Hello,

We run resupply for army units in the field and need an autonomous military utility vehicle: an uncrewed 4x4 load carrier that takes stores to forward positions so that no driver is exposed. We expect 100 a year. Crews we never meet will load, lean on and scrape these vehicles.

It must carry 454 kg, including a single load 1.0 m long and 0.9 m wide, lashed with our aircraft-style track fittings (25.4 mm pitch). Top speed is 56 km/h, and it must cover 140 km laden without a stop. Laden, it has to climb a 60% bank, hold 20 km/h up a long 20% hill at 40 °C, cross a 30% side slope, and keep 250 mm of ground clearance under its floor. Expect rain, mud and dust.

To fit our trailers it must stay within 4.2 m long, 2.0 m wide and 1.6 m high, and weigh no more than 1,300 kg empty. We also lift vehicles by crane with the load on; allow for 2 g. Wheels must swap with our buggies: 14 inch rims, 800 mm tyres, four studs on a 156 mm circle.

Payloads need 1.5 kW at 28 V. The vehicle must see ahead, behind and to both sides. Anyone standing beside it must be able to stop it, from either side, and we must be able to stop it by radio. If it loses power it must brake by itself, at 0.3 g or better when laden on level ground.

This is a middle-priced vehicle. We'll pay for reliability but not for looks. We know you are a small vehicle fabrication shop with a handful of fitters, and that you can't carry expensive hard moulding tools at this volume.

Regards,
Fleet manager

## Design

**1. What the loads come to**

I budget 1,134 kg empty, so 1,588 kg laden.
- 60% bank: 1,588 × 9.81 × 0.514 = 8.0 kN, or 3,200 N·m at 400 mm tyre radius. Rolling drag of 5% brings it to about 3,500 N·m over all wheels.
- Long 20% hill at 20 km/h: about 3.8 kN with soft-ground drag, so 21 kW at the tyres.
- Crane lift at 2 g, with three quarters on one pair of points: 1,588 × 9.81 × 2 × 0.75 / 2 = 11.7 kN a point. I use 12 kN.

**2. Petrol for distance, batteries for electronics**

A battery drive is tempting for its silence. At the brief's limits (1,754 kg, 140 km, 8% on average for drag and hills) it needs 54 kWh at the wheels, about 67 kWh stored. That is fourteen 4.8 kWh modules of 44 kg, or 616 kg, nearly half the permitted empty mass. A bought 85 kW petrol twin with a 35 litre tank wins. Two modules remain for computers, radios and payload.

**3. A low deck between two raised ends**

With the engine under the load, its top, 1,020 mm above the ground, would push the deck up by more than 200 mm, which is wrong for side slopes. So the engine and gearbox sit behind the load, and the radiator, steering and brake actuator in front. The deck is at 815 mm, and the shallow bay below it holds tank, batteries and computers.

Between the cowl's foot and the payload socket there is 1.20 m, and 1.02 m between the side rails. A 1.0 m load can stand ahead of the fuel filler. Nine lengths of 25.4 mm pitch track take the lashings.

**4. A welded tube frame**

Two 60 × 50 × 3 keels run the full length, with a propeller-shaft tunnel between the bay's two halves. The deck rests on 40 × 40 × 3 bearers. At a 3 g bump two bearers share 13.4 kN. A load 900 mm wide stands on the two inner tracks, 140 mm from the middle of a 1,030 mm span: M = 3,340 × (515 − 140) = 1,250 N·m, or 263 MPa in S355 with the tube's rounded corners.

The lifting lugs are 25 mm plate, welded to 5 mm wall side rails. Their pins lie outside the deck edge so that the shackles can swing upright. Each eye has at least 12 mm of plate round it.

**5. Drive and cooling**

| Need | Provided |
|---|---|
| 3,500 N·m on the 60% bank | 5,800 N·m peak in low range, 3,100 in high |
| 371 rpm at the wheels for 56 km/h | 371 × 12 × 0.8 = 3,560 rpm at the engine |
| 3,200 N·m if one tyre takes 8 kN and grips | half shafts rated 3,500 N·m, only 9% above an assumed grip: the torque must be measured, and stronger shafts fitted if it is higher |
| 5,800 / 0.72 / 2 = 4.0 kN on each engine mount | mounts rated 6 kN |

The radiator and two fans are estimated to shed 36 kW. The long hill asks about 28 kW of the engine, with a similar amount of heat into the coolant. Full power is therefore for short spells only.

**6. Wheels that follow ruts**

The front has double wishbones with about 400 mm of travel. The upper legs have 6 mm walls and ribs because the coil-over bends them. At the rear, a second set of wishbones would foul the belt case. Boxed trailing arms instead lead drive and brake forces into the frame at the back of the bay, and need only two slim rods a side at the tail.

The payload adds about 1.0 kN to each rear wheel. At 40 N/mm × 0.525² = 11 N/mm it settles about 93 mm, and the front, with 1.2 kN on 11.5 N/mm, about 104 mm.

**7. Steering and stopping without a driver**

The servo gives 80 N·m on a rack that moves 72 mm a turn: 80 × 2π / 0.072 = 7.0 kN, against an estimated 5 kN to turn the wheels at a standstill. Lock to lock is 570° at 320°/s, or 1.8 s.

A 1 kN spring applies the brakes when power goes. On a 16 mm master cylinder that is 5 MPa in front, and a valve limits the rear to 2.75 MPa. With pad friction of 0.4 the tyres give about 6.2 kN, or 0.4 g laden. Stop buttons sit on the left front pillar and at the right rear corner of the load space, in one loop with the radio stop. Steering stays live while the vehicle halts.

**8. Keeping fuel, heat and water apart**

The tank has its own welded and drained room, and a spill bowl drains below the floor. A filtered fan airs the bay. Harnesses and coolant pipes run in the tunnel, brake hoses follow the suspension arms, and the main loom openings have grommets.

**9. Processes for 100 a year**

- Frame and arms: sawn, bent and laser-cut S355, MIG welded in jigs and coated. Thin walls get rivet nuts afterwards.
- Deck, housings and skid plates: laser-cut 5052 aluminium, folded where needed, with inside radii of 1.5 thicknesses.
- Outer panels: 3 mm ASA, thermoformed over low-cost tools and trimmed by router. Injection moulds would suit sharper shapes, but the shop can't carry them. The faces are drafted and the edges rounded.
- Knuckles and carriers: milled 6061. Hubs: turned 42CrMo4.
- Tank: rotationally moulded HDPE.
- Bought: engine, gearbox, front drive, half shafts, coil-overs, wheels, brake calipers, steering servo, batteries, computers, sensors, lamps.

**10. Order of assembly and service**

1. Weld and coat the frame; set the rivet nuts.
2. Fit the charge regulator, front drive and propeller shafts.
3. Lower in the engine, then the gearbox, and bolt them together; add belt drive and exhaust.
4. Fit steering, radiator and brake actuator.
5. Hang the suspension and half shafts.
6. Fill the bay, then close the deck.
7. Fit tail, nose, panels, sensors, rails, bumpers and skid plates.
8. Fit the wheels, align, calibrate and test the stop loop, whose buttons come with the tail and nose.

Fuses are reached through a deck hatch, or through windows behind the side covers when a load covers the hatch. Six screws hold the belt cover.

**11. Check against the brief**

None of the changes asked for below is in the model that follows yet, and each of them holds up its release.

| Target | Verdict |
|---|---|
| 454 kg | met at the deck bearers for a load 0.9 m wide, midway between two of them: 263 MPa at 3 g; missed for a short load over one bearer: 2 × 263 = 526 MPa, above the steel's 355, so the bearers need a deeper tube, which takes room from the bay, and the deck and tracks must be checked with such a load between two bearers; suspension to be tested |
| Load 1.0 × 0.9 m, track fittings | met: 1.20 × 1.02 m |
| 56 km/h | met: the gearing gives it at 3,560 rpm, and rolling and air drag take about 18 kW there, or 48 of the engine's 98 N·m |
| 140 km | to be tested: allows 25 litres per 100 km |
| 60% bank | met on torque; grip to be tested |
| Long 20% hill at 40 °C | to be tested |
| 30% side slope | met statically: even with the centre of gravity at 1.2 m it tips at 760 / 1,200 = 63%; body roll to be tested |
| 250 mm under the floor, laden | met: 400 − 104 = about 296 mm |
| 4.2 × 2.0 × 1.6 m | met: 3.77 × 1.77 × 1.45 m |
| 1,300 kg | met by the budget of 1,134 kg; to be weighed |
| Lift at 2 g | eyes met: 12,000 / (2 × 12 × 25) = 20 MPa, against 355; rails and welds have to be worked out, then need a proof lift |
| Wheel interchange | met for 14 inch rims, 800 mm tyres and four studs on 156 mm; not shown for centre bore, offset and stud thread, which the buyer must be asked for |
| 1.5 kW at 28 V | met: about 2 kW after the radios |
| View all round | fitted at nose, tail and sides; coverage to be tested |
| Stops from both sides and by radio | fitted; the right-hand button lies 146 mm inside the side rail, so its reach is to be tested, and the right front pillar must get a button too |
| 0.3 g without power | 0.4 g calculated; to be tested |
| Rain, mud, dust | to be tested |
| 100 a year | processes chosen for it; the fitters' hours have to be worked out |
| Middle price | not costed; parts and labour must be priced before release |
| Leaning and scraping | not shown: the side rails have to be worked out for people leaning on them, and the panels scrape-tested |

Trade-offs I accept, once the changes that some of them need are made:
- Anything taller than about 300 mm must be lifted over side rails 1.30 m high. That can hurt backs and drop loads, so the rails must come off without tools.
- Slings must hang vertically from a spreader, or they foul those rails. A matching spreader must come with the vehicle.
- The spring brake won't hold a laden vehicle on the 60% bank: it gives 6.2 kN against 8.0 kN. The gearbox's park lock has to help, and its motor needs power, so a vehicle that loses power there can roll back. The lock needs its own spring, which sets it without power but never at speed; whether lock and brake then stop and hold the vehicle, facing up or down, has to be worked out and tested.
- There is no ABS and only one steering motor. A steering fault must therefore open the stop loop by itself.
- The lower front ball joints and the trailing arms hang below the floor. The joints are just under 250 mm above the ground, so the buyer must be asked whether that is enough there.

design.py (build123d, millimetres) builds the pieces and their assembly, and ends with product, the parts list, where each made piece names the folder of its shop programs. Part 1 of 7:

FILE: design.py
"""Uncrewed 4x4 load carrier. x runs forward from the rear axle, y to the left, z up from the ground."""
import math
import re
from collections import namedtuple
from dataclasses import dataclass
from functools import cache
from itertools import combinations, pairwise, permutations

from build123d import *


UP, DOWN, AHEAD, BEHIND, LEFT, RIGHT = (0, 0, 1), (0, 0, -1), (1, 0, 0), (-1, 0, 0), (0, 1, 0), (0, -1, 0)
FAR = 5000
Screws = namedtuple("Screws", "size through into places nuts", defaults=(None,))


@dataclass(eq=False)
class Panel:
    """A thermoformed panel: its base plane, its bosses (draft, blend into those before, corners), and its trim lines."""
    plane: Plane
    bosses: list
    windows: list = ()
    flange: list = None
    corner: float = 12


def mirrored(half):
    """A whole outline from its half at x > 0."""
    return [*half, *((-c[0], *c[1:]) for c in reversed(half) if c[0])]


def oblong(x0, x1, y0, y1):
    return [(x0, y0), (x1, y0), (x1, y1), (x0, y1)]


def polar(r, angle):
    return r * math.cos(math.radians(angle)), r * math.sin(math.radians(angle))


# Shop sizes
BOX_CORNER, BOX_REACH = 5, 60
BEND_R = 1.5  # inside radius of a fold, in thicknesses
PANEL_T, PANEL_R, TRIM_R, FACET_MERGE = 3, 5, 12, 2
CLEARANCE = {3: 3.4, 4: 4.5, 5: 5.5, 6: 6.6, 8: 9, 10: 11, 12: 12.5, 16: 17}
PITCH = {3: 0.5, 4: 0.7, 5: 0.8, 6: 1, 8: 1.25, 10: 1.5, 12: 1.75, 14: 2, 16: 2, 20: 2.5}
TAP_RUN = 5  # drilled beyond a blind thread
RIB_PRESS = 0.06  # a tube plug's ribs are moulded 1 over the bore, and drawn as the tube bends them
RivetNut = namedtuple("RivetNut", "d hole wall")
RIVET_NUTS = {"Small rivet nut": RivetNut(5, 7, 3), "Rivet nut": RivetNut(6, 9, 3), "Long rivet nut": RivetNut(6, 9, 5)}
RIVET_SINK, RIVET_FOLD = 0.9, 1.5  # depth of a rivet nut's countersunk head; height of the collar that its neck folds to
THREADS = {}

# Wheels
WHEELBASE, HALF_TRACK, TYRE_D, TYRE_W = 2972, 760, 800, 250
AXLE_Z = TYRE_D / 2

BOX, KEEL_BOX, UPRIGHT_BOX, COWL_BOX = (40, 40, 3), (60, 50, 3), (40, 50, 3), (100, 40, 3)
HEAVY_BOX, POST_BOX = (40, 40, 5), (50, 40, 5)  # where the dampers' force is led into the bay
SILL_TUBE, BRACE_TUBE, CRUSH_TUBE, LEDGE = (38, 2.5), (32, 2.5), (14, 2.5), 12
HALF = BOX[0] / 2
FLOOR_Z, KEEL_Y, KEEL_X0, KEEL_X1 = 405, 75, -155, 3120  # underside of the keels
KEEL_TOP, KEEL_IN, KEEL_OUT = FLOOR_Z + KEEL_BOX[0], KEEL_Y - KEEL_BOX[1] / 2, KEEL_Y + KEEL_BOX[1] / 2
STATION_PITCH = 450
STATIONS = [1020 + k * STATION_PITCH for k in range(4)]
DASH_X, SIDE_Y, SILL_Z, MID_SILL_Z, WAIST_Z, WAIST_X0 = STATIONS[-1], 535, KEEL_TOP - HALF, 612, 790, 890
SIDE_IN, SIDE_OUT = SIDE_Y - HALF, SIDE_Y + HALF
HOUSING_Z, SHEET_T, PLATE_T, WALL_T, MOUNT_T = 1160, 3, 5, 2, 8
DASH_Z, COWL_END = HOUSING_Z - SHEET_T - HALF, 2545
NOSE_Y, NOSE_Z, TOWER_X, TOWER_Y = 130, 980, 2860, 170
PIVOT_XS, PIVOT_GAP, EYE_GAP = (2770, 3090), 50, 40
LOWER_PIVOT, UPPER_PIVOT, UPRIGHT_Z0 = (135, 435), (175, 640), 650  # y, z
TRAY_Z, BED_Y, BED_X0, BED_X1, STUB_END = 1100, 400, -130, 770, 500
BED_Z = TRAY_Z - HALF
ROD_Y, ROD_ZS, TRAIL_PIVOT = 135, (450, 590), (945, 470, SILL_Z)
FRONT_TOP_EYE, REAR_TOP_EYE = (TOWER_X, 205, 1030), (545, 470, 1020)
NOTCH_PLAY = 0.2
KEEL_NOTCH = [(KEEL_IN - NOTCH_PLAY, FLOOR_Z), (KEEL_IN - NOTCH_PLAY, KEEL_TOP), (KEEL_OUT + NOTCH_PLAY, KEEL_TOP), (KEEL_OUT + NOTCH_PLAY, FLOOR_Z)]
BULKHEAD = mirrored([*KEEL_NOTCH, (162, FLOOR_Z, 22), (162, 470, 20), (128, 505, 20), (128, 570, 20), (201, 615, 20), (201, 668, 20), (150, 700, 10)])
BULKHEAD_WINDOWS = [oblong(-38, 38, 471, 537), oblong(-65, 65, 575, 660)]
ROD_PLATE = mirrored([*KEEL_NOTCH, (140, FLOOR_Z, 10), (161, 428, 15), (161, 475, 15), (118, 520, 20), (161, 565, 15), (161, 612, 15), (100, 645, 10)])
DAMPER_TAB, PIVOT_TAB = (50, 80), (40, STATIONS[0] - HALF - TRAIL_PIVOT[0])  # width, length from the eye
MOUNT_W, MOUNT_SCREW_Y = 60, 38
CENTRE_BEARING_X, FRONT_DRIVE_FEET = 1695, (2930, 3015)
# Engine and gearbox are bolted into one block on four rubber mounts; 5800 N m at the axle puts 4 kN on each
RUBBER_XS, RUBBER_Y, RUBBER_D, RUBBER_H, RUBBER_BASE, RUBBER_SCREW_X, MOUNT_PAD, UNIT_FOOT_T = (85, 805), 100, 56, 32, (110, 4), 42, (120, 60), 18
MOUNT_Z = KEEL_TOP + MOUNT_T
RUBBER_TOP = MOUNT_Z + RUBBER_H
RACK_X, RACK_Z, RACK_D, PINION_X = 2845, 568, 44, 2867
RACK_SHELF_Z, STEER_SHELF_Z = RACK_Z - RACK_D / 2, 780  # their top faces
BULKHEAD_FACE = PIVOT_XS[0] + PIVOT_GAP / 2 + PLATE_T
PAN_LAP, PAN_Z = 14, KEEL_TOP + SHEET_T  # the pan lies so far on the end outriggers
PAN_Y0 = KEEL_OUT - 11
DRAIN_D, SPILL_DRAIN, PAN_DRAINS = 16, (1125, 498), ((1290, 498), (1420, 498), (1120, 114), (1695, 440), (2060, 440))
TUNNEL = (PAN_Y0, 640)  # half width and top of the opening in the bay's end walls
TANK_WALL_Y, HOSE_HOLE, HOSE_HOLE_D = 93, (115, 730), 30  # the tank's own room, and the way out of it for its hoses
SERVICE_XS, SERVICE_ZS = ((1500, 1890), (2145, 2335)), (645, 755)  # the openings behind the side covers
END_WALL_XS = (STATIONS[0] + HALF - WALL_T / 2 - BOX_CORNER, DASH_X - HALF + WALL_T / 2 + BOX_CORNER)
TANK_FRONT_X = STATIONS[1] - HALF + WALL_T / 2 + BOX_CORNER
BAY_FAN_AT, BAY_FAN_BORE, VENT_W, VENT_PITCH = (430, 690), 116, 9, 12  # no finger passes a slot
GUSSET_X, GUSSET_L, GUSSET_HOLE, SILL_CLAMP_XS = 1690, 230, 22, (2065, 2260)
SHACKLE_XS, SHACKLE_Y, SHACKLE_Z, LUG_T, LUG_EYE = (1190, 2015), 572, 732, 25, 22  # the pin lies outside the deck's edge, so that a shackle swings upright
SHACKLE_PIN, SHACKLE_BOW, SHACKLE_JAW, SHACKLE_EYE, SHACKLE_PITCH = 19, 16, 26.5, 38, 2.54  # 3.25 t bow shackle to EN 13889; the lug fills its jaw
FRONT_FLOOR_BRACE = ((DASH_X + HALF, 480, SILL_Z), (2690, KEEL_OUT, SILL_Z), AHEAD, LEFT)  # its ends, and the faces that they sit on
REAR_FLOOR_BRACE = ((STATIONS[0] - HALF, 325, SILL_Z), (760, KEEL_OUT, SILL_Z), AHEAD, LEFT)
NOSE_BRACE = ((DASH_X + HALF, 420, DASH_Z), (TOWER_X - HALF, 70, NOSE_Z + 2 * HALF), AHEAD, AHEAD)
BED_BRACE = ((STATIONS[0] - HALF, BED_Y, SILL_Z), (490, BED_Y, BED_Z - HALF), AHEAD, UP)
REAR_POST = ((925, SIDE_Y, WAIST_Z + HALF), (BED_X1, SIDE_Y, BED_Z - HALF), UP, UP)
POST_KNEE = ((REAR_POST[0][0], SIDE_Y, WAIST_Z - HALF), (STATIONS[0] - HALF, SIDE_Y, 700), UP, AHEAD)
POST_D, POST_TAP, EARTH_POST_L, EARTH_POSTS = 20, 20, 32, ((2310, -KEEL_Y), (930, KEEL_Y))
HOOD_Z, HOOD_POST_XS, GRILLE_X, FASCIA_X = 1150, (2620, 2825, 2960), 3190, -255
GRILLE_POST_ZS, FASCIA_POST_ZS = (808, 892), (905, 942)
RAIL_STAND_X, RAIL_Y, BOSS = 765, 531, (28, 18)
SKID_T = 5
SKID_SEAMS = (KEEL_X0, 995, 2395, KEEL_X1)
SKID_SCREW_XS = (-70, 340, 900, 1100, 1550, 1850, 2300, 2480, 2700, 2970)
RACK_SHELF_L, STEER_SHELF_HOLE, LOOM_SLOT, SKID_W = 86, 44, (88, 665, 755), 280
EARTH_LUG_T, EARTH_LUG_L, GROMMET_LIP, GROMMET_WALL = 3, 34, 2.5, 3

# Wheel end: z runs outward from the tyre's middle plane, x to the rear, y up
BEAD_D, BEAD_GRIP, RIM_W, RIM_D, RING_ID, RING_T, SPOKES, RING_BOLTS = 355, 7.2, 178, 380, 335, 9, 8, 16
TREAD_DEPTH, TREAD_PITCHES, TREAD_FILL = 14, 32, 0.78
STUD_PCD, STUDS, STUD_PITCH = 156, 4, 1.5  # the 4/156 wheel pattern, with M12 x 1.5 studs and 60 degree seats
STUD_HOLE, STUD_KNURL, STUD_HEAD, STUD_TIP = 14, 14.08, (20, 4), 70  # the knurl's ribs stand 0.3 over the hole, and are drawn as they have cut in
SEAT_D, SEAT_BORE, LUG_NUT = 22, 14.5, (19, 16)  # a seat's mouth and throat; the nut's flats and height
HUB_FACE, HUB_D, HUB_T, WHEEL_PAD, WHEEL_PILOT, HUB_NOSE = 35, 184, 12, 17, 90, 42
DISC_D, DISC_T, DISC_PILOT, DISC_VENTS = 285, 5, 80, 12
DISC_Z = HUB_FACE - HUB_T - DISC_T
BEARING_ID, BEARING_OD, BEARING_W, BEARING_Z, BEARING_SPLIT = 45, 85, 39, -32, 66  # double-row wheel bearing 45 x 85 x 39
HUB_SEAT, HOUSING_SEAT = BEARING_ID + 0.02, BEARING_OD - 0.05  # m6 and R7: both rings are pressed, and clamped or clipped
INTERNAL_CIRCLIP_T = 3  # ring thickness
INTERNAL_CIRCLIP_LUG = 8.6  # height of the lugs, across the ring
INTERNAL_CIRCLIP_B = 7.2  # ring's width opposite the gap
INTERNAL_CIRCLIP_HOLE = 3.5  # plier holes
INTERNAL_CIRCLIP_GROOVE = 88.5  # groove diameter
INTERNAL_CIRCLIP_GAP = 11  # gap between the lugs, fitted
CLIP_D, CLIP_W = INTERNAL_CIRCLIP_GROOVE, 3.15  # DIN 472 groove for an 85 bore
SPLINE_D, SPLINE_DEPTH, SPLINE_TEETH, SHOULDER_D, STUB_END_Z = 28, 1.5, 12, 58, 73
SPLINE_ROOT = SPLINE_D - 2 * SPLINE_DEPTH
AXLE_SPLINE, AXLE_WASHER = 33, (50, 4)  # one gripping tyre holds 3200 N m, which is 600 MPa at the half shaft's spline root
PLUG_NOSE, PLUG_WIRE, PLUG_CATCH = 6, 2, 0.6  # the inner joint's snap ring springs out behind the splines of its socket
WEB_Z0, WEB_Z1, BARREL_D, BARREL_Z, BARREL_BORE, LUG_R = -36, -14, 110, 15, 78, 12
CV_D, OUTER_CV_Z, INNER_CV_Y, OUTPUT_Z, BAR_D, BOOT_L = 84, -76, 160, 540, 30, 120
UPPER_BALL, LOWER_BALL, TIE_BALL = (8, 115, -84), (-8, -112, -68), (115, 45, -100)
STUD_RISE, STUD_LUG_T, STUD_LUG_W = 24, 28, 22  # ball centre to its lug; the lug's thickness and half width
STUD_BALL, STUD_NECK, STUD_SHANK = 36, 18, 22  # a full stop puts 10.4 kN on the lower ball: 290 MPa in the neck, 155 on the lug's bore
PINCH_AT, PINCH_END, PINCH_SLIT = 14, 25, 4  # from a stud to the pinch bolt that lies in its groove, and to the end of the slit lug
CALIPER_BOLT, CALIPER_RS, PISTON_AT, INNER_LUG_T, OUTER_LUG_T = (100, 48), (106, 158), (122, 20), 25, 12
CARRIER_Z, CARRIER_BOLTS, ROD_BALL = -118, [(x, y) for x in (-76, -118) for y in (-34, 34)], (105, 70, -100)
KNUCKLE_WEB = [(-40, -91), (26, -91), (118, -66), (142, -20), (142, 30), (118, 66), (44, 94), (-26, 94), (-62, 30), (-62, -30)]
CARRIER_WEB = [(-140, -56), (-50, -62), (50, -93), (141, -93), (141, 93), (50, 93), (-50, 62), (-140, 56)]
# Ball joints, rod ends and pivots
BALL_D, EYE_D, EYE_W, EYE_NECK, SHANK_D, SHANK_L, SHANK_OUT, JAM_T = 30, 44, 14, 17, 16, 75, 45, 8
SOCKET_D, SOCKET_PRESS, CUP_D, CUP_Z0, CUP_Z1, PIVOT_BEARING_D = 45, 0.05, 56, -5, 33, 40
FORK_PLAY = 0.4  # what goes into a fork is so much shorter than its gap, which is left bare and which the bolt draws shut
EYE_L, PIVOT_L, PIVOT_THREAD, NUT_WASHER = EYE_GAP - FORK_PLAY, PIVOT_GAP - FORK_PLAY, {10: 26, 12: 30}, 3  # thread lengths of ISO 4014; a pivot nut's captive washer
EXTERNAL_CIRCLIP_T = 1.75  # ring thickness
EXTERNAL_CIRCLIP_LUG = 6.7  # height of the lugs, across the ring
EXTERNAL_CIRCLIP_B = 4.7  # ring's width opposite the gap
EXTERNAL_CIRCLIP_HOLE = 2.5  # plier holes
EXTERNAL_CIRCLIP_WIDE = 5.0  # width of a lug, along the ring
EXTERNAL_CIRCLIP_GROOVE = 42.5  # groove diameter
EXTERNAL_CIRCLIP_GAP = 5.6  # gap between the lugs, fitted
SOCKET_GROOVE_W, SOCKET_END = 1.85, CUP_Z1 + 6  # DIN 471 groove for a 45 shaft
SLEEVE_D, SLEEVE_L, BUSH_D, BUSH_L, BUSH_FLANGE, BUSH_GRIP, PIVOT_D, PIVOT_BORE = 40, 44, 30, 20, (38, 2.65), 0.02, 18, 12.2
# Wishbones
FRONT_LEG, REAR_LEG, BRIDGE_TUBE, LEG_MEET, LEG_OFFSETS = (35, 3), (32, 3), (28, 7), 75, (-8, 2)
UPPER_FRONT_LEG, UPPER_REAR_LEG = (FRONT_LEG[0], 6), (REAR_LEG[0], 6)  # they carry the coil-over in bending
ARM_EYE, ARM_TAB_W, ARM_TAB_T, ARM_TAB_FOOT = (2965, 300, 52), 40, 8, (-17, 24)  # the damper's eye on the upper wishbone
LEG_RIB, LEG_RIB_T, LEG_RIB_AT = (300, 70, 28), 8, 305  # under each upper leg: length, length at full depth, depth; its middle from the pivot
# Trailing arm: x from its pivot to the rear, z up
TRAIL_YAW, TRAIL_T, NOSE_START, TRAIL_NOSE, TRAIL_L, TRAIL_EYE, LINK_EYE = 10, 4, 45, 35, 775, (510, 50), (200, 52)
TRAIL_TOP, TRAIL_BELLY, TRAIL_HEEL = 4, (430, -105), -96
HUB_PLATE_T, HUB_PLATE_H, HUB_PLATE_X, HUB_PLATE_LAP = 12, 104, 58, 110
BEARING_EYE_D, BEARING_EYE_W, STAKE, NECK_T, NECK_H = 52, 18, 1, 12, 32  # the eye at its pivot, the chamfer that its bearing is staked into, and its neck
ROD_TUBE, ARCH_TUBE, TIE_TUBE = (28, 7), (32, 9), (24, 5)
ARCH_FOOT, ARCH_TOP, ARCH_R = 110, (225, 36), 96  # the lower rod's arch begins and has its top so far from the outer ball; its ends stay in line, so that no rod end is bent
# Coil-overs: damper tube, piston, bump and droop stroke, spring wire, outside diameter, active coils
Coilover = namedtuple("Coilover", "tube piston bump droop wire outer coils")
FRONT_COILOVER, REAR_COILOVER = Coilover(51, 44, 148.5, 52.7, 15, 114, 11), Coilover(64, 56, 163, 75, 15, 114, 13)  # bought complete; their springs are pre-set, shot-peened chrome-silicon wire, which works to 1060 MPa
DAMPER_CAP, DAMPER_ROD, PISTON_T, TOP_SEAT, LOW_SEAT, SEAT_T = 40, 18, 12, 82, 56, 8
# Steering
TIE_INNER_Y, RACK_TRAVEL, RACK_HALF, RACK_BAR, RACK_PER_DEGREE, STEER_SHAFT = 180, 57, 88, 26, 0.2, 16
# Anti-roll bars
LINK_L, LINK_LEVEL, LINK_RISE, LEVER_T, BAR_BLOCK, BLOCK_SCREW_Z, BAR_POST_X, WASHER_T = 160, 100, 44, 15, (48, 40, 84), 29, 1005, 2.5
LEAD_IN, ROD_TAP, OUTPUT_HALF, PLUG_L, SLIP_L, PLUNGE = 0.5, 36, 110, 40, 260, 30

CRANK, INPUT, SELECTOR = (590, 665), (270, 690), (170, 610)  # x, z of their axes
ENGINE_X0, ENGINE_X1, ENGINE_Y, CRANK_D = 425, 770, 170, 32
GEARBOX = [(-92, MOUNT_Z), (335, MOUNT_Z), (335, 560), (372, 690), (315, 790), (205, 775), (95, 672), (-55, 648), (-92, 595)]
GEARBOX_Y, OUTPUT_D, PROP_Z, PROP_D, PROP_X0, PROP_X1, PROP_PLUG = OUTPUT_HALF - 2, 50, 505, 38, 350, 2878, 30
SLIP_YOKE_X, PROP_SLIP, PROP_CROSS = 1760, 34, 56
FIRST_LAY, SECOND_LAY, GEAR_W = (215, 584), (110, 580), 20
GEAR_STAGES = [(2.4, 60), (2.5, 22), (2, -22)]  # high range, 12:1 in all: each stage's ratio, and where it lies across the case
FINAL_DRIVE, SNORKEL_R, BEVEL_R = 3.8, 45, 17  # propeller shaft to wheels; the gear that turns it; the front pinion
BELT_Y, BELT_W, BELT_T, DRIVE_PITCH_D, DRIVEN_PITCH_D, DRIVE_SHEAVE, DRIVEN_SHEAVE = 243, 32, 14, 140, 210, 200, 270
BACK_PLATE_Y, COVER_DEPTH, COVER_GAP, COVER_RIM = 180, 136, 28, 24
GENERATOR_D, GENERATOR_L, GENERATOR_SPIGOT, ROTOR_D, AIR_GAP = 190, 120, (130, 5), 110, 0.5
REGULATOR_AT, REGULATOR, REGULATOR_SCREWS = (-220, 565), (200, 140, 60), (80, 50)  # y, z on the bay's rear wall
BELL, BELL_T, BELL_BOLT_Y, BELL_BOLT_ZS, DOWEL = (135, 560, 795), 16, 115, (585, 772), (10, 7, 680)  # the flange between engine and gearbox: half width, bottom, top; its dowels: diameter, length, z
ECU_SOCKETS, SPEED_SENSOR, FRONT_DRIVE_SOCKET = ((676, 172, 925), (504, 172, 925)), (40, 103, 605), (2930, 55, 640)
THROTTLE, INTAKE_D, INTAKE_GAP, HOSE_LAP = (425, 0, 925), 60, (325, 363), 22  # the hose spans the gap between the two spigots
# The radiator fills the nose: 0.12 m2 of core and 0.6 m3/s from two fans carry off 36 kW, a laden climb of 20 % at 25 km/h; beyond that the ECU takes power back
RADIATOR, RADIATOR_T, RADIATOR_TANK, HOSE_STUB = (3010, 330, 715, 955), 42, 24, (28, 20)  # back face, half width, bottom, top
RADIATOR_FACE, FAN_Y, FAN_D, SHROUD_HALF, SHROUD_DEPTH, PLENUM = PIVOT_XS[1] - PIVOT_GAP / 2, 160, 210, 140, 50, 12
FAN_Z, TANK_ZS = sum(RADIATOR[2:]) / 2, (RADIATOR[2] + RADIATOR_TANK / 2, RADIATOR[3] - RADIATOR_TANK / 2)
HEADER_AT, HEADER_SPIGOTS, HEADER_CAP_X, HEADER_HOLE = (690, 110), ((25, 20, 16), (-30, -10, 8)), 25, 66  # on the tray, above the engine; its spigots: x, y, diameter
SILENCER = (-25, 800, 205)  # x, z, half length
BRAKE_Y, BRAKE_X, BRAKE_STROKE = -NOSE_Y, 2560, 30
BRAKE_Z = NOSE_Z - HALF - 45
# Bay under the deck: bought cases (x0, x1, y0, y1, height) on their feet
BAY_CASES = {"Battery module": (-195, 195, 135, 480, 235), "Computer": (-80, 80, 150, 470, 215), "Converter": (-90, 90, 150, 470, 150), "Starter battery": (-88, 88, 170, 450, 190), "Fuse box": (-80, 80, 150, 330, 170)}
CASE_SOCKETS, SOCKET_PITCH = {"Battery module": 2, "Computer": 8, "Converter": 8, "Starter battery": 3, "Fuse box": 16}, 34
FOOT_W, FOOT_T = 22, 4
TANK_X, TANK_Y, TANK_SIZE, TANK_R, TANK_WALL, TANK_NECK = 1245, 306, (396, 352, 284), 26, 4, (-120, 20, 64, 26)  # neck: x, y, diameter, height
TANK_DRAFT, FILLER_D, STRAP_W, STRAP_XS = 1.5, 45, 30, (-45, 125)
AIRBOX_X, AIRBOX_ENDS, LAY_D, LAY_HALF, CANISTER_Y = 215, (-130, 85), 25, 76, 385
BOWL_D, BOWL_FLOOR, BOWL_T, BOWL_SPOUT = 126, 6, 3, (12, 80)  # the spill bowl round the filler: its floor above the tank; its spout's diameter and reach
DUCT, DUCT_R, DUCT_Y, DUCT_OUTLET, DUCT_INTAKE = (70, 3), 40, 365, (240, 770), (430, 240)  # the belt's cooling air comes in at the crank's axis and leaves at the driven pulley's rim
EXHAUST_TUBE, EXHAUST_R, EXHAUST_FLANGE_T, EXHAUST_SCREW_Y = (45, 1.5), 70, 8, 36
EXHAUST_PORT, EXHAUST_GASKET_T, WRAP_T, BELLOWS_X0, BELLOWS_LAP, TAIL_PIPE = (715, -60, 930), 1.5, 5, 85, 25, (48, 2)
EXHAUST = [(EXHAUST_PORT[0] + EXHAUST_GASKET_T, *EXHAUST_PORT[1:]), (850, -60, 930), (850, -255, 850), (420, -255, 850), (310, -150, 790), (205, -150, 790)]
PUMP_AT, PUMP_D, TANK_STOP_H, SEAL_WALL, SEAL_FLANGE, SEAL_L = (40, -70), 70, 50, 3, 2, 12
BAY_FAN, BAY_FAN_HOLES, FILTER_HOOD = (120, 38), 52.5, (130, 3, 45)

# Deck
DECK_Z, DECK_T, DECK_HALF, DECK_SEAMS, SEAM = WAIST_Z + HALF, 5, SIDE_OUT + SHEET_T, (963, 1268, 1940, 2347), 2
DECK_TOP = DECK_Z + DECK_T
SEAM_BAR, SEAM_SCREW_X, SEAM_SCREW_YS = (40, 25), 11, (-300, -60, 60, 300)  # under the seam that lies between two bearers
EDGE_X0, EDGE_X1, EDGE_ANGLE, EDGE_SCREW_XS = 985, 2235, (30, 20, 3), (1060, 1230, 1310, 1600, 1890, 1990, 2200)
TRACK_PITCH, TRACK_SCALLOP, TRACK_FLOOR, TRACK_YS, LONG_TRACK, SHORT_TRACK = 25.4, 20, 5, (470, 140, -140, -470), 25, 11  # aircraft-style L-track; lengths in pitches
TRACK = mirrored([(17, 0), (17, 9), (13.5, 13), (5.4, 13), (5.4, 9.2), (10.3, 9.2), (10.3, TRACK_FLOOR)])
COVER_ZS, BAY_COVER_XS, FRONT_COVER_XS, COVER_SCREW_ZS = (640, 796), (1345, 1960), (2135, 2342), (660, 783)
HATCH, HATCH_LAP, HATCH_R = (1985, 2275, -90, 420), 24, 12  # over the fuse box and the interface box; its frame laps the opening so far each way
# Rails
UPPER_RAIL, LOWER_RAIL, UPPER_RAIL_Z, LOWER_RAIL_Z = (38, 2.5), (32, 2.5), 1284, 1143
UPPER_RAIL_XS, LOWER_RAIL_XS, RAIL_PLATE_X, RAIL_PLATE_PITCH, RAIL_PLATE_W, RAIL_PLATE_HOLE = (792, 2775), (885, 2240), 1024, 510, 135, 15
RAIL_FOOT_XS, RAIL_FOOT_Y, RAIL_LUG_Z, RAIL_STAND_D, STAY_D = (2420, 2680), 460, 1245, 25, 14
STAND_RELIEF, STAND_TAP = 4.7, 24  # radius under the stand's stud; depth of the thread in its top
RAIL_STAY = [(0, 0, 0), (-45, 0, 0), (-108, 0, -38)]
# Front housing
HOUSING_WALL, HOUSING_HALF = [(2310, DECK_TOP + 1), (2310, 930), (2280, HOUSING_Z - SHEET_T / 2), (COWL_END, HOUSING_Z - SHEET_T / 2)], 496
PILLAR_XS, PILLAR_FOLDS = (2288, DASH_X + HALF), ((45, 40), (80, 20))  # angle and length of each fold
SOCKET_AT, SOCKET_HOLE, SOCKET_FLANGE, GPS_AT = (360, 135), 62, 5, (2500, -45)
MASTER_SWITCH_Y, SOCKET_PLATE = 455, (302, 490, 58)  # the plate round socket and switch: its ends, half height
PILLAR_STOP_AT, SWITCH_BODY, SWITCH_HOLE, SWITCH_SCREW_Y = (2322, 1020), (48, 72, 46), 42, 29  # a stop button in the left pillar
# Tail
TRAY_Y = 425
TRAY_XS, TRAY_HALF, TRAY_TONGUE, TRAY_WALL = (-150, 745), TRAY_Y - (BEND_R + 1) * SHEET_T, (-268, 170), [(-125, 0), (745, 0), (745, 100), (640, 128), (395, 192), (-125, 192)]
RIM_SCREW_XS, RIM_SCREW_Y = (-70, 130, 330), 452
COWL_FOOT, COWL_FOLDS = (968, 1042, 440), ((66, 255, 450), (24, 103, 440), (-52, 70, 434), (-25, 140, 430))  # angle, length and half width at the end of each fold
COWL_POST_YS, COWL_POST_Z, COWL_STOP = (110, 310), 1082, (60, 385)
PLATFORM_AT, PLATFORM_TILT, PLATFORM_L, PLATFORM_HALF, PLATFORM_LIP = (14, 0, 1306), 4, 590, 298, 38
DISH, DISH_X, DISH_SCREWS = (520, 500), 300, (100, 100)
HOOP_X, HOOP_HALF, HOOP_Z, HOOP_D = 628, 350, 1285, 16
TRAY_BAR_AT, TRAY_BAR = (-40, 1195), 25
STAND_X, STAND_HALF, STAND_RISE, STAND_SHELF, TAIL_LIDAR_X = -245, 115, 79, 80, -285
CAMERA, TAIL_CAMERA_X, SENSOR_HOOD_XS = (70, 316, 54), -300, (-337, -175)
SENSOR_HOOD_Z = 1262
GUARD = [(-55, SHEET_T / 2), (72, SHEET_T / 2), (72, 128), (-45, 128)]
# Nose sensors
BAR_Z, BAR_DEPTH, BAR_PLAN = 1252, 58, [(3152, 0), (3152, 215), (2858, 540), (2775, 490), (2990, 170), (2990, 0)]
NOSE_LIDAR_X, NOSE_CAMERA_X, LEAD_SOCKET = 3095, 3118, (14, 12)  # a sensor's socket: diameter, length
STRUT_TOP, STRUT_FOOT, STRUT_HALF, STRUT_FOOT_W, BAR_SCREW_XS, BAR_SCREW_Y, SPACER_D = (2992, 3055), (2812, 2980), 100, 38, (3006, 3041), 66, 12
# Bumpers
BUMPER_TUBE, BUMPER_LEG, BUMPER_TIE, BUMPER_FOOT, BUMPER_R = (35, 2.5), (32, 2.5), (25, 2.5), (38, 2.5), 70
TAIL_BOW = [(-232, 535, 1078), (-322, 300, 1015), (-322, -300, 1015), (-232, -535, 1078)]
TAIL_LEG, TAIL_TIE_Z = [(-322, 245, 1015), (-352, 180, 810), (-192, 70, 432)], 585
NOSE_LEG, NOSE_TIE_Z = [(2990, 545, 1002), (3225, 305, 905), (3235, 185, 712), (3160, 70, 440)], 640
NOSE_SKID_ZS, BUMPER_BOLT_Z = (625, 475), 556
HOOP_CORNER, HOOP_FOOT = (3200, 225, 1042), 75
FOOT_HALF, EAR_Y, BUMPER_PLATE_HALF, BUMPER_BOLT_Y = 105, 45, 75, 18
TAIL_STAY = [(-322, 1002), (-322, 1028), (-305, 1028), (-272, 1004), (-112, 1004), (-112, 975), (-282, 975)]
TAIL_LAMP = [(14, 24), (62, 10), (88, 14), (180, 240), (146, 258)]
# Vehicle interface: board in a milled box
BOARD, BOARD_T, BOARD_HOLES = (110, 150), 1.6, (49, 69)
BOX_SIZE, BOX_WALL, BOX_FLOOR, BOX_BOSS, BOX_FOOT, BOX_R, LID_SCREWS = (150, 200, 42), 5, 4, 11, 20, 6, (68, 93)
GASKET_T, GASKET_FITTED, BOARD_TAP = 1.5, 1.2, 7
TERMINAL_Y = BOARD[1] / 2 - 6
TERMINALS = {"J1": (-40, -TERMINAL_Y), "J2": (-27, -TERMINAL_Y), "J3": (-14, -TERMINAL_Y), "J4": (11, -TERMINAL_Y), "J5": (29, -TERMINAL_Y), "J6": (39, TERMINAL_Y), "J7": (-24, TERMINAL_Y)}
GLAND_XS, GLAND_Z, TERMINAL_H, LARGE_WASHER_T = (-30, 30), 25, 10, 1.6
GPS_MAST, STATUS_H, HOOD_CABLE_HOLE, HOOD_CABLE_D, TRAY_CABLE_HOLE, TRAY_CABLE_D = 80, 150, (2850, 0), 40, (50, 230), 50


# ---------------------------------------------------------------- sketches and features

def place(origin, z=UP, x=None):
    return Location(Plane(origin, x_dir=x, z_dir=z))


def aim(a, b, x=None):
    """A place at a whose z points to b."""
    return place(a, Vector(b) - Vector(a), x)


def spot(frame, *point):
    return (frame * Pos(*point)).position


def across(v):
    """The same point or direction on the other side of the vehicle."""
    v = Vector(v)
    return Vector(v.X, -v.Y, v.Z)


def opposite(frame, flat=False):
    """The place of the right-hand copy: its own y is turned over, or its z if it is a flat plate."""
    p = Plane(frame)
    return place(across(p.origin), across(p.z_dir) * (-1 if flat else 1), across(p.x_dir))


def both(*frames, flat=False):
    """Left and right copy of each place, in turn."""
    return [f for frame in frames for f in (frame, opposite(frame, flat))]


def rounded(corners, radii, closed):
    """Lines and tangent arcs through the corners."""
    corners, ends, arcs = [Vector(c) for c in corners], [], []
    for k, (c, r) in enumerate(zip(corners, radii)):
        if not r or not closed and k in (0, len(corners) - 1):
            ends.append((c, c))
            arcs.append([])
            continue
        u, v = (corners[k - 1] - c).normalized(), (corners[(k + 1) % len(corners)] - c).normalized()
        half = math.acos(u.dot(v)) / 2
        a, b = c + u * r / math.tan(half), c + v * r / math.tan(half)
        ends.append((a, b))
        arcs.append([Edge.make_three_point_arc(a, c + (u + v).normalized() * (r / math.sin(half) - r), b)])
    edges = []
    for k, arc in enumerate(arcs):
        a, b = ends[k][1], ends[(k + 1) % len(ends)][0]
        edges += arc + ([Edge.make_line(a, b)] if (closed or k < len(ends) - 1) and (b - a).length > 1e-6 else [])
    return Wire(edges)


def outline(corners, r=0):
    """A face in XY from corners (x, y) or (x, y, radius)."""
    face = Face(rounded([c[:2] for c in corners], [c[2] if len(c) > 2 else r for c in corners], True))
    return face if face.normal_at().Z > 0 else -face


def slab(corners, z0, z1, r=0, on=Plane.XY):
    return on.location * Solid.extrude(Pos(0, 0, z0) * outline(corners, r), (0, 0, z1 - z0))


def block(x0, x1, y0, y1, z0, z1, r=0):
    return slab(oblong(x0, x1, y0, y1), z0, z1, r)


def casing(x0, x1, y0, y1, z0, z1, r):
    """A block with all edges rounded."""
    solid = block(x0, x1, y0, y1, z0, z1)
    return solid.fillet(r, solid.edges())


def rod(a, b, d):
    return Solid.make_cylinder(d / 2, (Vector(b) - Vector(a)).length, Plane(aim(a, b)))


def disc(d, z0, z1, x=0, y=0):
    return rod((x, y, z0), (x, y, z1), d)


def ball(d, centre=(0, 0, 0)):
    return Pos(centre) * Solid.make_sphere(d / 2)


def hexagon(flats):
    return [polar(flats / math.sqrt(3), 60 * k) for k in range(6)]


def half_section(corners, r=0):
    """Corners (radius, z) as a face to revolve about z."""
    return Plane.XZ * outline(corners, r)


def turned(corners, r=0):
    return Solid.revolve(half_section(corners, r), 360, Axis.Z)


def cut(*solids):
    if solids:
        add(list(solids), mode=Mode.SUBTRACT)


def tapped_blind(d, depth, z):
    """A tapped hole from the height z down, with the tap drill's run beyond it."""
    core = (d - PITCH[d]) / 2
    return turned([(0, z), (d / 2, z), (d / 2, z - depth), (core, z - depth), (core, z - depth - TAP_RUN), (0, z - depth - TAP_RUN - 0.6 * core)])


def section(size):
    """Round tube (d, wall) or box section (w, h, wall)."""
    if len(size) == 2:
        return Face(Wire.make_circle(size[0] / 2), [Wire.make_circle(size[0] / 2 - size[1])])
    w, h, wall = size
    wires = [outline(oblong(-w / 2 + k, w / 2 - k, -h / 2 + k, h / 2 - k), BOX_CORNER - k).outer_wire() for k in (0, wall)]
    return Face(wires[0], wires[1:])


def sawn(size, length, start=0, end=0):
    """A length of section along z; start and end are the mitres, which rise with x."""
    rise = [BOX_REACH * math.tan(math.radians(m)) for m in (start, end)]
    side = [(-BOX_REACH, -rise[0]), (BOX_REACH, rise[0]), (BOX_REACH, length + rise[1]), (-BOX_REACH, length - rise[1])]
    stock = Solid.extrude(Pos(0, 0, -2 * BOX_REACH) * section(size), (0, 0, length + 4 * BOX_REACH))
    return (stock & slab(side, -BOX_REACH, BOX_REACH, on=Plane.XZ)).solid()


def strut_place(ends):
    a, b, face, _ = ends
    return aim(a, b, face)


def strut(size, ends):
    """A section from a to b, mitred to sit on the two faces whose normals are given."""
    a, b, *faces = ends
    frame = Plane(strut_place(ends))
    mitres = [-math.degrees(math.atan(frame.x_dir.dot(Vector(n)) / frame.z_dir.dot(Vector(n)))) for n in faces]
    return sawn(size, (Vector(b) - Vector(a)).length, *mitres)


def notch(frame, a, b, d):
    """The hole saw's cut for a tube of diameter d from a to b, in the coordinates of the piece at frame."""
    a, b = Vector(a), Vector(b)
    way = (b - a).normalized() * BOX_REACH
    return frame.inverse() * rod(a - way, b + way, d)


def bent(size, corners, radius):
    """A tube (d, wall) or rod (d,) bent through the corners."""
    path = rounded(corners, [radius] * len(corners), False)
    profile = section(size) if len(size) == 2 else Face(Wire.make_circle(size[0] / 2))
    return Solid.sweep(aim(corners[0], corners[1]) * profile, path, is_frenet=False)


def flange(on, a, b, angle, shape, t):
    """Folds a flange from the edge a-b of the sheet that lies on `on`, to the right of that edge; + folds toward the plane's z.
    shape is its flat length, or its corners (along the edge from b, away from the bend). Gives the plane of the flange."""
    a, b = on.from_local_coords((*a, 0)), on.from_local_coords((*b, 0))
    width, edge = (b - a).length, Plane(b, x_dir=a - b, z_dir=on.z_dir)
    hinge = Axis(edge.from_local_coords((0, 0, t + BEND_R * t if angle > 0 else -BEND_R * t)), edge.x_dir * (1 if angle > 0 else -1))
    rim = Face(Wire.make_polygon([b, a, a + on.z_dir * t, b + on.z_dir * t]))
    flat = Plane(Face.make_rect(1, 1).moved(edge.location).rotate(hinge, abs(angle)).location)
    corners = [(0, 0), (width, 0), (width, shape, 2 * t), (0, shape, 2 * t)] if isinstance(shape, (int, float)) else shape
    add([Solid.revolve(rim, abs(angle), hinge), slab(corners, 0, t, on=flat)])
    return flat


def folded(corners, t, half_width):
    """A strip of one width, centred on y, whose middle line runs through corners (x, z)."""
    ways = [(Vector(b) - Vector(a)).normalized() for a, b in zip(corners, corners[1:])]
    normals = [Vector(-w.Y, w.X) for w in ways]
    sides = []
    for s in (1, -1):
        pairs = list(zip([normals[0], *normals], [*normals, normals[-1]]))
        points = [Vector(c) + (m + n) * (s * t / 2 / (1 + m.dot(n))) for c, (m, n) in zip(corners, pairs)]
        radii = [0 if (m - n).length < 1e-9 else (BEND_R + (m.cross(n).Z * s < 0)) * t for m, n in pairs]
        sides += [(p.X, p.Y, r) for p, r in zip(points, radii)][::s]
    return slab(sides, -half_width, half_width, on=Plane.XZ)


def facets(points, draft):
    """The planes (normal, distance) of a convex boss: its crown through the points, its sides drafted down to the base."""
    planes, lean = [], math.sin(math.radians(draft))
    under = lambda n, p: all(n.dot(q - p) < 0.01 for q in points)
    for a, b in permutations(points, 2):
        run = (b - a).normalized()
        if abs(run.Z) < 0.98:
            side = Vector(run.Y, -run.X).normalized()
            up = side.cross(run)
            if lean < up.Z and all(side.dot(q - a) < 0.01 for q in points):
                n = up * (lean / up.Z) + side * math.sqrt(1 - (lean / up.Z) ** 2)
                planes += [(n, n.dot(a))] * under(n, a)
    for a, b, c in combinations(points, 3):
        n = (b - a).cross(c - a)
        if n.length > 1:
            n = n.normalized() * (1 if n.Z > 0 else -1)
            planes += [(n, n.dot(a))] * (n.Z > 0 and under(n, a))
    return [p for k, p in enumerate(planes) if all(p[0].get_angle(q[0]) > FACET_MERGE for q in planes[:k])]


def boss(panel, points, draft):
    """One faceted boss of a panel, with round edges."""
    planes = [(n, d - PANEL_R - PANEL_T) for n, d in facets([panel.plane.to_local_coords(Vector(p)) for p in points], draft)]
    planes.append((Vector(DOWN), 2 * (PANEL_R + PANEL_T)))
    corners = []
    for (a, p), (b, q), (c, r) in combinations(planes, 3):
        if abs(volume := a.dot(b.cross(c))) > 1e-9:
            v = (b.cross(c) * p + c.cross(a) * q + a.cross(b) * r) / volume
            if all(n.dot(v) < d + 1e-6 for n, d in planes) and all((v - w).length > 1e-4 for w in corners):
                corners.append(v)
    faces = []
    for n, d in planes:
        if len(rim := [v for v in corners if abs(n.dot(v) - d) < 1e-5]) > 2:
            middle = sum(rim, Vector()) / len(rim)
            faces.append(Face(Wire.make_polygon(sorted(rim, key=lambda v: (rim[0] - middle).get_signed_angle(v - middle, n)))))
    return Solid(Shell(faces)).fix().offset_3d([], PANEL_R + PANEL_T, kind=Kind.ARC)


@cache
def outer_shape(panel):
    """A panel's outside: its bosses, each blended into those before it."""
    shape = None
    for draft, blend, points in panel.bosses:
        solid = boss(panel, points, draft).split(Plane.XY.offset(-3 * PANEL_T))
        united = shape.fuse(solid) if shape else solid
        shape = united.solid().fillet(blend, new_edges(shape, solid, combined=united.solid())) if blend else united
    return shape


@cache
def tool_shape(panel):
    return Compound([s.offset_3d([], -PANEL_T, kind=Kind.ARC) for s in outer_shape(panel).solids()])


def trims(panel):
    """What the router cuts away, as outlines seen along the pull."""
    return [[tuple(panel.plane.to_local_coords(Vector(p)))[:2] for p in window] for window in panel.windows]


def formed(panel):
    """The thermoformed skin over a panel's tool, trimmed."""
    add(outer_shape(panel))
    if panel.flange:
        add(slab(panel.flange, 0, PANEL_T, TRIM_R))
    cut(tool_shape(panel))
    cut(block(-FAR, FAR, -FAR, FAR, -FAR, 0))
    for window in trims(panel):
        cut(slab(window, -1, FAR, panel.corner))


def through_bolts(length, through, grip, pivots, d=12, kind="ISO4014"):
    """Bolts with lock nuts, left and right; each pivot is its middle and the way to the bolt's head. A pivot bolt's plain shank reaches into the far cheek."""
    heads = both(*(place(Vector(p) + Vector(way) * grip / 2, way) for p, way in pivots))
    return Screws(f"{kind} M{d}x{length}", through, None, heads, [h * Pos(0, 0, -grip) * Rot(180, 0, 0) for h in heads])


def foot_screws(unit, x):
    return Screws("ISO4017 M12x35", [unit], "Rubber mount", both(Pos(x, RUBBER_Y, RUBBER_TOP + UNIT_FOOT_T)))


def mount_screws(unit, stations):
    return Screws("ISO4762 M10x25", ["Mount plate"], unit, both(*(place((x, MOUNT_SCREW_Y, KEEL_TOP), DOWN) for x in stations)))


def male(d, a, b, pitch=None):
    return {"male": True, "d": d, "pitch": pitch or PITCH[d], "from": list(a), "to": list(b)}


def female(d, a, b, pitch=None):
    return {**male(d, a, b, pitch), "male": False}


def screw_size(name):
    standard, d, length = re.fullmatch(r"(\w+) M(\d+)x(\d+)", SCREWS[name].size).groups()
    return standard, int(d), int(length)


def screws_in(name, box):
    """Each screw that passes through or goes into the piece: its place in the piece, and its name."""
    found = []
    for screw, row in SCREWS.items():
        if name in (*row.through, row.into):
            length = screw_size(screw)[2]
            for copy in PLACES[name]:
                for at in (copy.inverse() * p for p in row.places):
                    line = [spot(at, 0, 0, -k) for k in range(1, length + 1)]
                    hit = any(all(lo - 0.1 <= v <= hi + 0.1 for v, lo, hi in zip(p, box.min, box.max)) for p in line)
                    if hit and all((line[0] - spot(f[0], 0, 0, -1)).length > 0.01 for f in found):
                        found.append((at, screw))
    return found


def rivet_seat(nut):
    r = nut.hole / 2
    return turned([(0, 0), (r + RIVET_SINK, 0), (r, -RIVET_SINK), (r, -nut.wall), (0, -nut.wall)])


def screw_holes(piece, name):
    """Clearance holes, tapped holes, and the seats of rivet nuts and crush sleeves, for the screws that the table gives this piece."""
    holes, threads, solid = [], [], piece.part.solid()
    for at, screw in screws_in(name, solid.bounding_box()):
        (standard, d, length), tapped = screw_size(screw), name == SCREWS[screw].into
        if tapped and screw in RIVETED:
            nut, grip = RIVETED[screw]
            holes.append(at * Pos(0, 0, -grip) * rivet_seat(RIVET_NUTS[nut]))
            continue
        bore = CRUSH_TUBE[0] if screw in SLEEVED and name == SCREWS[screw].through[-1] else CLEARANCE[d]
        holes.append(at * (tapped_blind(d, length + 2.5, 0.5) if tapped else disc(bore, -length, 0.5)))
        if standard == "ISO10642" and not tapped:
            holes.append(at * turned([(0, 0), (1.12 * d, 0), (d / 2, -0.62 * d), (0, -0.62 * d)]))
        if tapped:
            line = solid.intersect(Edge.make_line(at.position, spot(at, 0, 0, -length - 2)))
            depths = [(Vector(v) - at.position).length for v in line.vertices()]
            threads.append(female(d, spot(at, 0, 0, -min(depths)), spot(at, 0, 0, -max(depths))))
    THREADS[name] = threads
    cut(*holes)


def flat_piece(name, corners, t, r=0, holes=(), windows=()):
    """A laser-cut plate, centred on z = 0. holes: (x, y, d)."""
    with BuildPart() as plate:
        extrude(outline(corners, r), t / 2, both=True)
        cut(*(disc(d, -t, t, x, y) for x, y, d in holes), *(slab(w, -t, t, r) for w in windows))
        screw_holes(plate, name)
    return plate.part


def tube_piece(name, stock, *notches):
    """A sawn or bent length with its notches and screw holes."""
    with BuildPart() as tube:
        add(stock)
        cut(*notches)
        screw_holes(tube, name)
    return tube.part


def panel_piece(name, panel, *holes):
    with BuildPart() as skin:
        formed(panel)
        cut(*(panel.plane.location.inverse() * h for h in holes))
        screw_holes(skin, name)
    return skin.part


def other_hand(piece):
    with BuildPart() as right:
        add(piece.mirror(Plane.XZ))
    return right.part


# ---------------------------------------------------------------- body panels: faceted bosses on a base plane, and router trims

def leaning(origin, toward, tilt, x):
    """A base plane whose pull points `toward`, raised by tilt."""
    return Plane(origin, x_dir=x, z_dir=Vector(toward) * math.cos(math.radians(tilt)) + Vector(UP) * math.sin(math.radians(tilt)))


def facet(a, b, c):
    return Plane(a, x_dir=Vector(b) - Vector(a), z_dir=(Vector(b) - Vector(a)).cross(Vector(c) - Vector(a)))


def lying(plane, corners):
    return [plane.from_local_coords((*c, 0)) for c in corners]


def paired(points):
    return [*points, *(across(p) for p in points)]


RIM_Z, RIM_Y, SKIN_Y = 1310, 430, SIDE_OUT + PANEL_T  # top and inner edge of the tail's rim; outside of the panels where they lie on the frame
QUARTER = Panel(leaning((0, RIM_Y, RIM_Z), LEFT, 6.5, BEHIND), [
    (6.5, 0, [(-190, 512, RIM_Z), (400, 545, RIM_Z), (400, 553, 1290), (-190, 522, 1286)]),  # rim
    (9, 7, [(-200, 492, 1292), (430, 515, 1292), (430, 535, 1200), (-200, 515, 1200)]),  # floor of the scoop
    (14, 4, [(-200, 530, 1270), (-90, 546, 1274), (-20, 566, 1218), (-60, 580, 1100), (-200, 545, 1100)]),  # lamp corner
    (7.5, 3.5, [(406, 550, 1301), (790, 557, 1221), (863, 559, 1161), (857, 570, 1059), (599, 579, 1050), (341, 565, 1209), (780, 574, 1159)]),  # shoulder
    (30, 8, [(500, 630, 1030), (585, 626, 990), (738, 609, 555), (800, 597, 400), (560, 609, 400), (400, 630, 900)]),  # flare's leg
    (10, 5, [(-205, 572, 1112), (-140, 622, 1132), (-100, 630, 1214), (-50, 648, 1198), (-90, 644, 1040), (-200, 575, 1040)]),  # flare's tail
    (10, 4, [(791, 587, 1108), (852, 577, 1057), (963, 572, 803), (931, 570, 561), (830, 575, 381), (560, 596, 560), (478, 599, 1002), (742, 599, 1011)]),  # leg
    (20, 8, [(860, SKIN_Y, 660), (1260, SKIN_Y, 660), (1260, SKIN_Y, 380), (860, SKIN_Y, 380)]),  # rocker
    (14, 4, [(-71, 557, 1228), (421, 588, 1232), (769, 598, 1144), (792, 598, 1091), (560, 606, 951), (-68, 578, 1104), (427, 601, 1190)]),  # fender top
    (25, 3.5, [(-70, 636, 1206), (419, 640, 1140), (574, 636, 1007), (560, 636, 900), (-71, 635, 1001)]),  # flare
], [
    [(-360, 560, 1085), (-130, 625, 1095), (-42, 635, 1180), (400, 640, 1112), (520, 635, 985), (680, 615, 565), (780, 595, 432), (1140, 560, 440),
     (1210, 560, 470), (1210, 560, 605), (1050, 560, 610), (950, 560, 570), (912, 570, 740), (940, 570, 790), (940, 570, 835), (1600, 570, 835), (1600, 560, 150), (-360, 560, 150)],
    [(-360, 500, 1400), (-128, 500, 1400), (-146, 540, 1200), (-150, 560, 1150), (-200, 560, 1105), (-200, 560, 1000), (-360, 560, 1000)]])

FENDER_Y = 500
REFLECTOR_FACE = facet((2500, 618, 1000), (2592, 618, 1104), (2620, 619, 1050))
FENDER = Panel(leaning((0, FENDER_Y, HOUSING_Z), LEFT, 3, BEHIND), [
    (3, 0, [(2320, SKIN_Y, HOUSING_Z), (2725, SKIN_Y, HOUSING_Z), (2725, SKIN_Y, 900), (2470, SKIN_Y, 380), (2320, SKIN_Y, 380)]),  # flat on the frame
    (9, 6, [(2642, 576, 1144), (2925, 532, 1104), (2950, 537, 960), (2642, 606, 942), (2642, 603, 1114)]),  # wing
    (25, 6, [(2452, 603, 1000), (2441, 592, 840), (2422, 580, 520), (2520, 580, 480), (2600, 603, 960)]),  # flare's leg
    (9, 3.5, [(2433, 591, 988), (2546, 588, 1147), (2662, 587, 1146), *lying(REFLECTOR_FACE, [(-30, -20), (168, -20), (195, 50), (130, 130), (-30, 130)])]),  # flare
], [
    [(2240, 560, 1230), (2392, 560, 1230), (2392, 560, 800), (2345, 560, 760), (2345, 560, 430), (2415, 560, 430), (2442, 580, 570), (2470, 590, 839), (2555, 620, 985),
     (2640, 620, 1075), (2800, 580, 1062), (3020, 530, 1000), (3020, 530, 280), (2240, 560, 280)]])

TAIL_LAMP_FACE = facet((-283, 275, 1040), (-262, 262, 1150), (-218, 520, 1150))
TAIL_WING = [(-275, 205, 1112), (-240, 297, 1198), (-165, 498, 1300), (-170, 528, 1270), *lying(TAIL_LAMP_FACE, [(-6, 4), (112, -8), (205, 250), (118, 280)])]
TAIL = Panel(leaning((-157, 0, TRAY_Z), BEHIND, 5, LEFT), [
    (5, 0, paired([(-280, 250, TRAY_Z + SHEET_T + PANEL_T), (-297, 262, 1072), (-294, 270, 1046)])),
    (6, 5, TAIL_WING), (6, 5, [across(p) for p in TAIL_WING])])

FASCIA = Panel(Plane((-160, 0, 0), x_dir=RIGHT, z_dir=BEHIND), [
    (5, 0, paired([(FASCIA_X, 238, 962), (FASCIA_X, 200, 850)])),  # upper panel
    (7, 5, paired([(-262, 205, 885), (-303, 150, 852), (-305, 150, 812), (-280, 182, 795)])),  # ledge
    (6, 5, paired([(-272, 178, 815), (-195, 112, 628)])),  # louvre bed
    (9, 5, paired([(-262, 128, 738), (-274, 122, 718)])), (9, 5, paired([(-228, 100, 664), (-240, 96, 646)]))],  # louvres
    [[(-250, -w, z0), (-250, w, z0), (-250, w, z1), (-250, -w, z1)] for w, z0, z1 in ((125, 752, 776), (95, 680, 704))])

HEADLAMP_FACE = facet((3163, 275, 962), (2958, 488, 1022), (3152, 268, 1030))
HOOD = Panel(leaning((3190, 0, 945), AHEAD, 73, RIGHT), [
    (3, 0, paired([(2560, 490, 1146), (2720, 490, 1142), (2925, 465, 1106), (3118, 232, 1052), *lying(HEADLAMP_FACE, [(0, 0), (300, 0), (300, 66), (12, 66)])])),
    (26, 8, paired([(2585, 215, HOOD_Z), (2985, 165, HOOD_Z), (3085, 130, 1075)]))])

GRILLE = Panel(Plane((3122, 0, 0), x_dir=LEFT, z_dir=AHEAD), [
    (5, 0, paired([(GRILLE_X, 225, 938), (GRILLE_X, 232, 860), (GRILLE_X, 160, 728), (3160, 285, 930), (3160, 270, 860)]))],
    [[(GRILLE_X, y, z) for y, z in oblong(y0, y1, 910 - 28 * k, 931 - 28 * k)]
     for k, (half, posts) in enumerate(((210, 0), (214, 1), (214, 0), (200, 0), (186, 1), (170, 0), (154, 0)))
     for y0, y1 in (((-half, -152), (-120, -4), (4, 120), (152, half)) if posts else ((-half, -74), (-66, 66), (74, half)))], None, 7)

COVER_X0, COVER_X1, COVER_Y = 2300, 2540, 455
COVER = Panel(Plane.XY.offset(HOUSING_Z), [
    (8, 0, [(2330, 320, 1232), (2330, 425, 1232), (2490, 425, 1226), (2490, 320, 1226)]),
    (12, 5, [(2342, 35, 1240), (2342, 345, 1240), (2440, 345, 1240), (2440, 35, 1240), (2500, 345, 1205), (2500, 35, 1205)]),
    (25, 0, [(2345, -410, 1190), (2345, -220, 1190), (2495, -220, 1190), (2495, -410, 1190)])], [], oblong(COVER_X0, COVER_X1, -COVER_Y, COVER_Y))


# ---------------------------------------------------------------- places worked out from the sizes

SKID_PLACE = place((0, 0, FLOOR_Z - SKID_T / 2), UP, RIGHT)


CORNERS = both(*(place((x, HALF_TRACK, AXLE_Z), LEFT, BEHIND) for x in (WHEELBASE, 0)))  # front left, front right, rear left, rear right
FRONT_HUB, REAR_HUB = CORNERS[0], CORNERS[2]
CUP_MID = (CUP_Z0 + CUP_Z1) / 2
Wishbone = namedtuple("Wishbone", "frame cup front rear meet")


def wishbone(pivot, joint, rise):
    """The arm's frame (x along its pivots, y outward), and where its tubes end; the ball lies `rise` above them."""
    end = spot(FRONT_HUB, *joint)
    dy, dz = end.Y - pivot[0], end.Z - pivot[1]
    reach = math.sqrt(dy ** 2 + dz ** 2 - rise ** 2)
    frame = Pos(0, *pivot) * Rot(math.degrees(math.atan2(dz, dy) - math.atan2(rise, reach)), 0, 0)
    cup, rear, front = spot(frame, end.X, reach, 0), *(spot(frame, x + dx, 0, 0) for x, dx in zip(PIVOT_XS, LEG_OFFSETS))
    return Wishbone(frame, cup, front, rear, cup + (front - cup).normalized() * LEG_MEET)


def normal(arm):
    return Plane(arm.frame).z_dir


def leg_place(arm, a, b):
    return aim(a, b, normal(arm).cross(b - a))


def on_leg(a, b):
    """Where a leg of the upper wishbone passes the damper's bridge."""
    level = lambda p: Plane(UPPER.frame).to_local_coords(p).Y
    return a + (b - a) * (ARM_EYE[1] / level(b))


def ball_eye(top, low, axis):
    """A damper's or rod's frame: z from eye to eye, y the bore of the first."""
    return aim(top, low, Vector(axis).cross(Vector(low) - Vector(top)))


def at_corners(*frames):
    return [corner * frame for frame in frames for corner in CORNERS]


LOWER, UPPER = wishbone(LOWER_PIVOT, LOWER_BALL, CUP_MID), wishbone(UPPER_PIVOT, UPPER_BALL, -CUP_MID)
BRIDGE = on_leg(UPPER.rear, UPPER.meet), on_leg(UPPER.front, UPPER.cup)
BALL_JOINTS = both(place(spot(FRONT_HUB, *LOWER_BALL), -normal(LOWER), AHEAD), place(spot(FRONT_HUB, *UPPER_BALL), normal(UPPER), AHEAD))
PIVOTS = [place((x, *pivot), AHEAD, UP) for x in PIVOT_XS for pivot in (LOWER_PIVOT, UPPER_PIVOT)]
TRAIL = place(TRAIL_PIVOT, UP, (*polar(1, 180 - TRAIL_YAW), 0))
TRAIL_BORE = -Plane(TRAIL).y_dir
FRONT_LOW_EYE, REAR_LOW_EYE = spot(UPPER.frame, *ARM_EYE), spot(TRAIL, TRAIL_EYE[0], 0, TRAIL_EYE[1])
FRONT_DAMPER, REAR_DAMPER = ball_eye(FRONT_TOP_EYE, FRONT_LOW_EYE, AHEAD), ball_eye(REAR_TOP_EYE, REAR_LOW_EYE, AHEAD)
FRONT_DAMPER_L, REAR_DAMPER_L = (FRONT_LOW_EYE - FRONT_TOP_EYE).length, (REAR_LOW_EYE - REAR_TOP_EYE).length
TIE_INNER, TIE_OUTER = Vector(RACK_X, TIE_INNER_Y, RACK_Z), spot(FRONT_HUB, *TIE_BALL)
ROD_INNER = [Vector(BED_X0, ROD_Y, z) for z in ROD_ZS]
ROD_OUTER = [spot(REAR_HUB, ROD_BALL[0], s * ROD_BALL[1], ROD_BALL[2]) for s in (-1, 1)]
LOWER_ROD = ball_eye(ROD_OUTER[0], ROD_INNER[0], AHEAD)
ROD_ENDS = [ball_eye(a, b, AHEAD) for ends in (zip(ROD_OUTER, ROD_INNER), zip(ROD_INNER, ROD_OUTER)) for a, b in ends]
TRAIL_AXIS = place(TRAIL_PIVOT, TRAIL_BORE, Plane(TRAIL).x_dir)
TIE_ENDS = [ball_eye(TIE_INNER, TIE_OUTER, AHEAD), ball_eye(TIE_OUTER, TIE_INNER, AHEAD)]
INNER_CVS = [Vector(x, INNER_CV_Y, OUTPUT_Z) for x in (WHEELBASE, 0)]
OUTER_CVS = [spot(hub, 0, 0, OUTER_CV_Z) for hub in (FRONT_HUB, REAR_HUB)]
SHAFT_L = (OUTER_CVS[0] - INNER_CVS[0]).length
STUD_PLACES = [Pos(*polar(STUD_PCD / 2, 45 + 360 / STUDS * k)) for k in range(STUDS)]
STUD_LUGS = [Vector(joint) + (0, way * (STUD_RISE + STUD_LUG_T / 2), 0) for joint, way in ((UPPER_BALL, -1), (LOWER_BALL, 1), (TIE_BALL, -1))]  # the middles of their bores
AntiRoll = namedtuple("AntiRoll", "d low top end block")


def anti_roll(d, low, face, rise):
    """From the bar's diameter, a link's lower eye and the face that the bar is screwed to: the link's upper eye, the bar's end and the middle of its block."""
    top = low + (0, 0, LINK_L)
    end = Vector(face - BAR_BLOCK[0] / 2, top.Y - EYE_L / 2, top.Z + rise)
    return AntiRoll(d, low, top, end, Vector(end.X, end.Y - LEVER_T - 0.5 - BAR_BLOCK[1] / 2, end.Z))


def block_screws(bar):
    return both(*(place(bar.block + (-BAR_BLOCK[0] / 2, 0, s * BLOCK_SCREW_Z), BEHIND) for s in (-1, 1)))


REAR_LEG_WAY = (UPPER.meet - UPPER.rear).normalized()
LINK_BORES = [REAR_LEG_WAY.cross(normal(UPPER)), TRAIL_BORE]
LINK_LUG = place(UPPER.rear + REAR_LEG_WAY * LINK_LEVEL + normal(UPPER) * LINK_RISE, LINK_BORES[0], -normal(UPPER))
ANTI_ROLL = [anti_roll(12, spot(LINK_LUG, 0, 0, (LEVER_T + EYE_L) / 2), PIVOT_XS[0] - PIVOT_GAP / 2 - MOUNT_T, 15), anti_roll(22, spot(TRAIL, LINK_EYE[0], 0, LINK_EYE[1]), BAR_POST_X, 15)]
LINK_ENDS = [end for bar, bore in zip(ANTI_ROLL, LINK_BORES) for end in (ball_eye(bar.low, bar.top, bore), ball_eye(bar.top, bar.low, LEFT))]
TRAIL_TOP_LINE = [Vector(NOSE_START + TRAIL_NOSE + 0.1, 0, HALF - TRAIL_T), Vector(TRAIL_L - 2, 0, TRAIL_TOP - TRAIL_T)]


CELLS = [x + STATION_PITCH / 2 for x in STATIONS[:-1]]
BAY = {"Battery module": [Pos(x, 0, PAN_Z) * Rot(0, 0, 180) for x in CELLS[:2]], "Computer": [Pos(CELLS[1] + x, 0, PAN_Z) for x in (-100, 100)],
       "Converter": [Pos(CELLS[2] - 100, 0, PAN_Z) * Rot(0, 0, 180)], "Starter battery": [Pos(CELLS[2] + 100, 0, PAN_Z) * Rot(0, 0, 180)], "Fuse box": [Pos(CELLS[2] + 105, 0, PAN_Z)]}
BELT_CENTRES = math.dist(CRANK, INPUT)
GEAR_AXES = [INPUT, FIRST_LAY, SECOND_LAY, (0, OUTPUT_Z)]
LAY_RATIO = math.prod(ratio for ratio, _ in GEAR_STAGES[1:])
BELT_CASE = place((CRANK[0], BACK_PLATE_Y, CRANK[1]), LEFT, (INPUT[0] - CRANK[0], 0, INPUT[1] - CRANK[1]))  # x from the crank to the gearbox
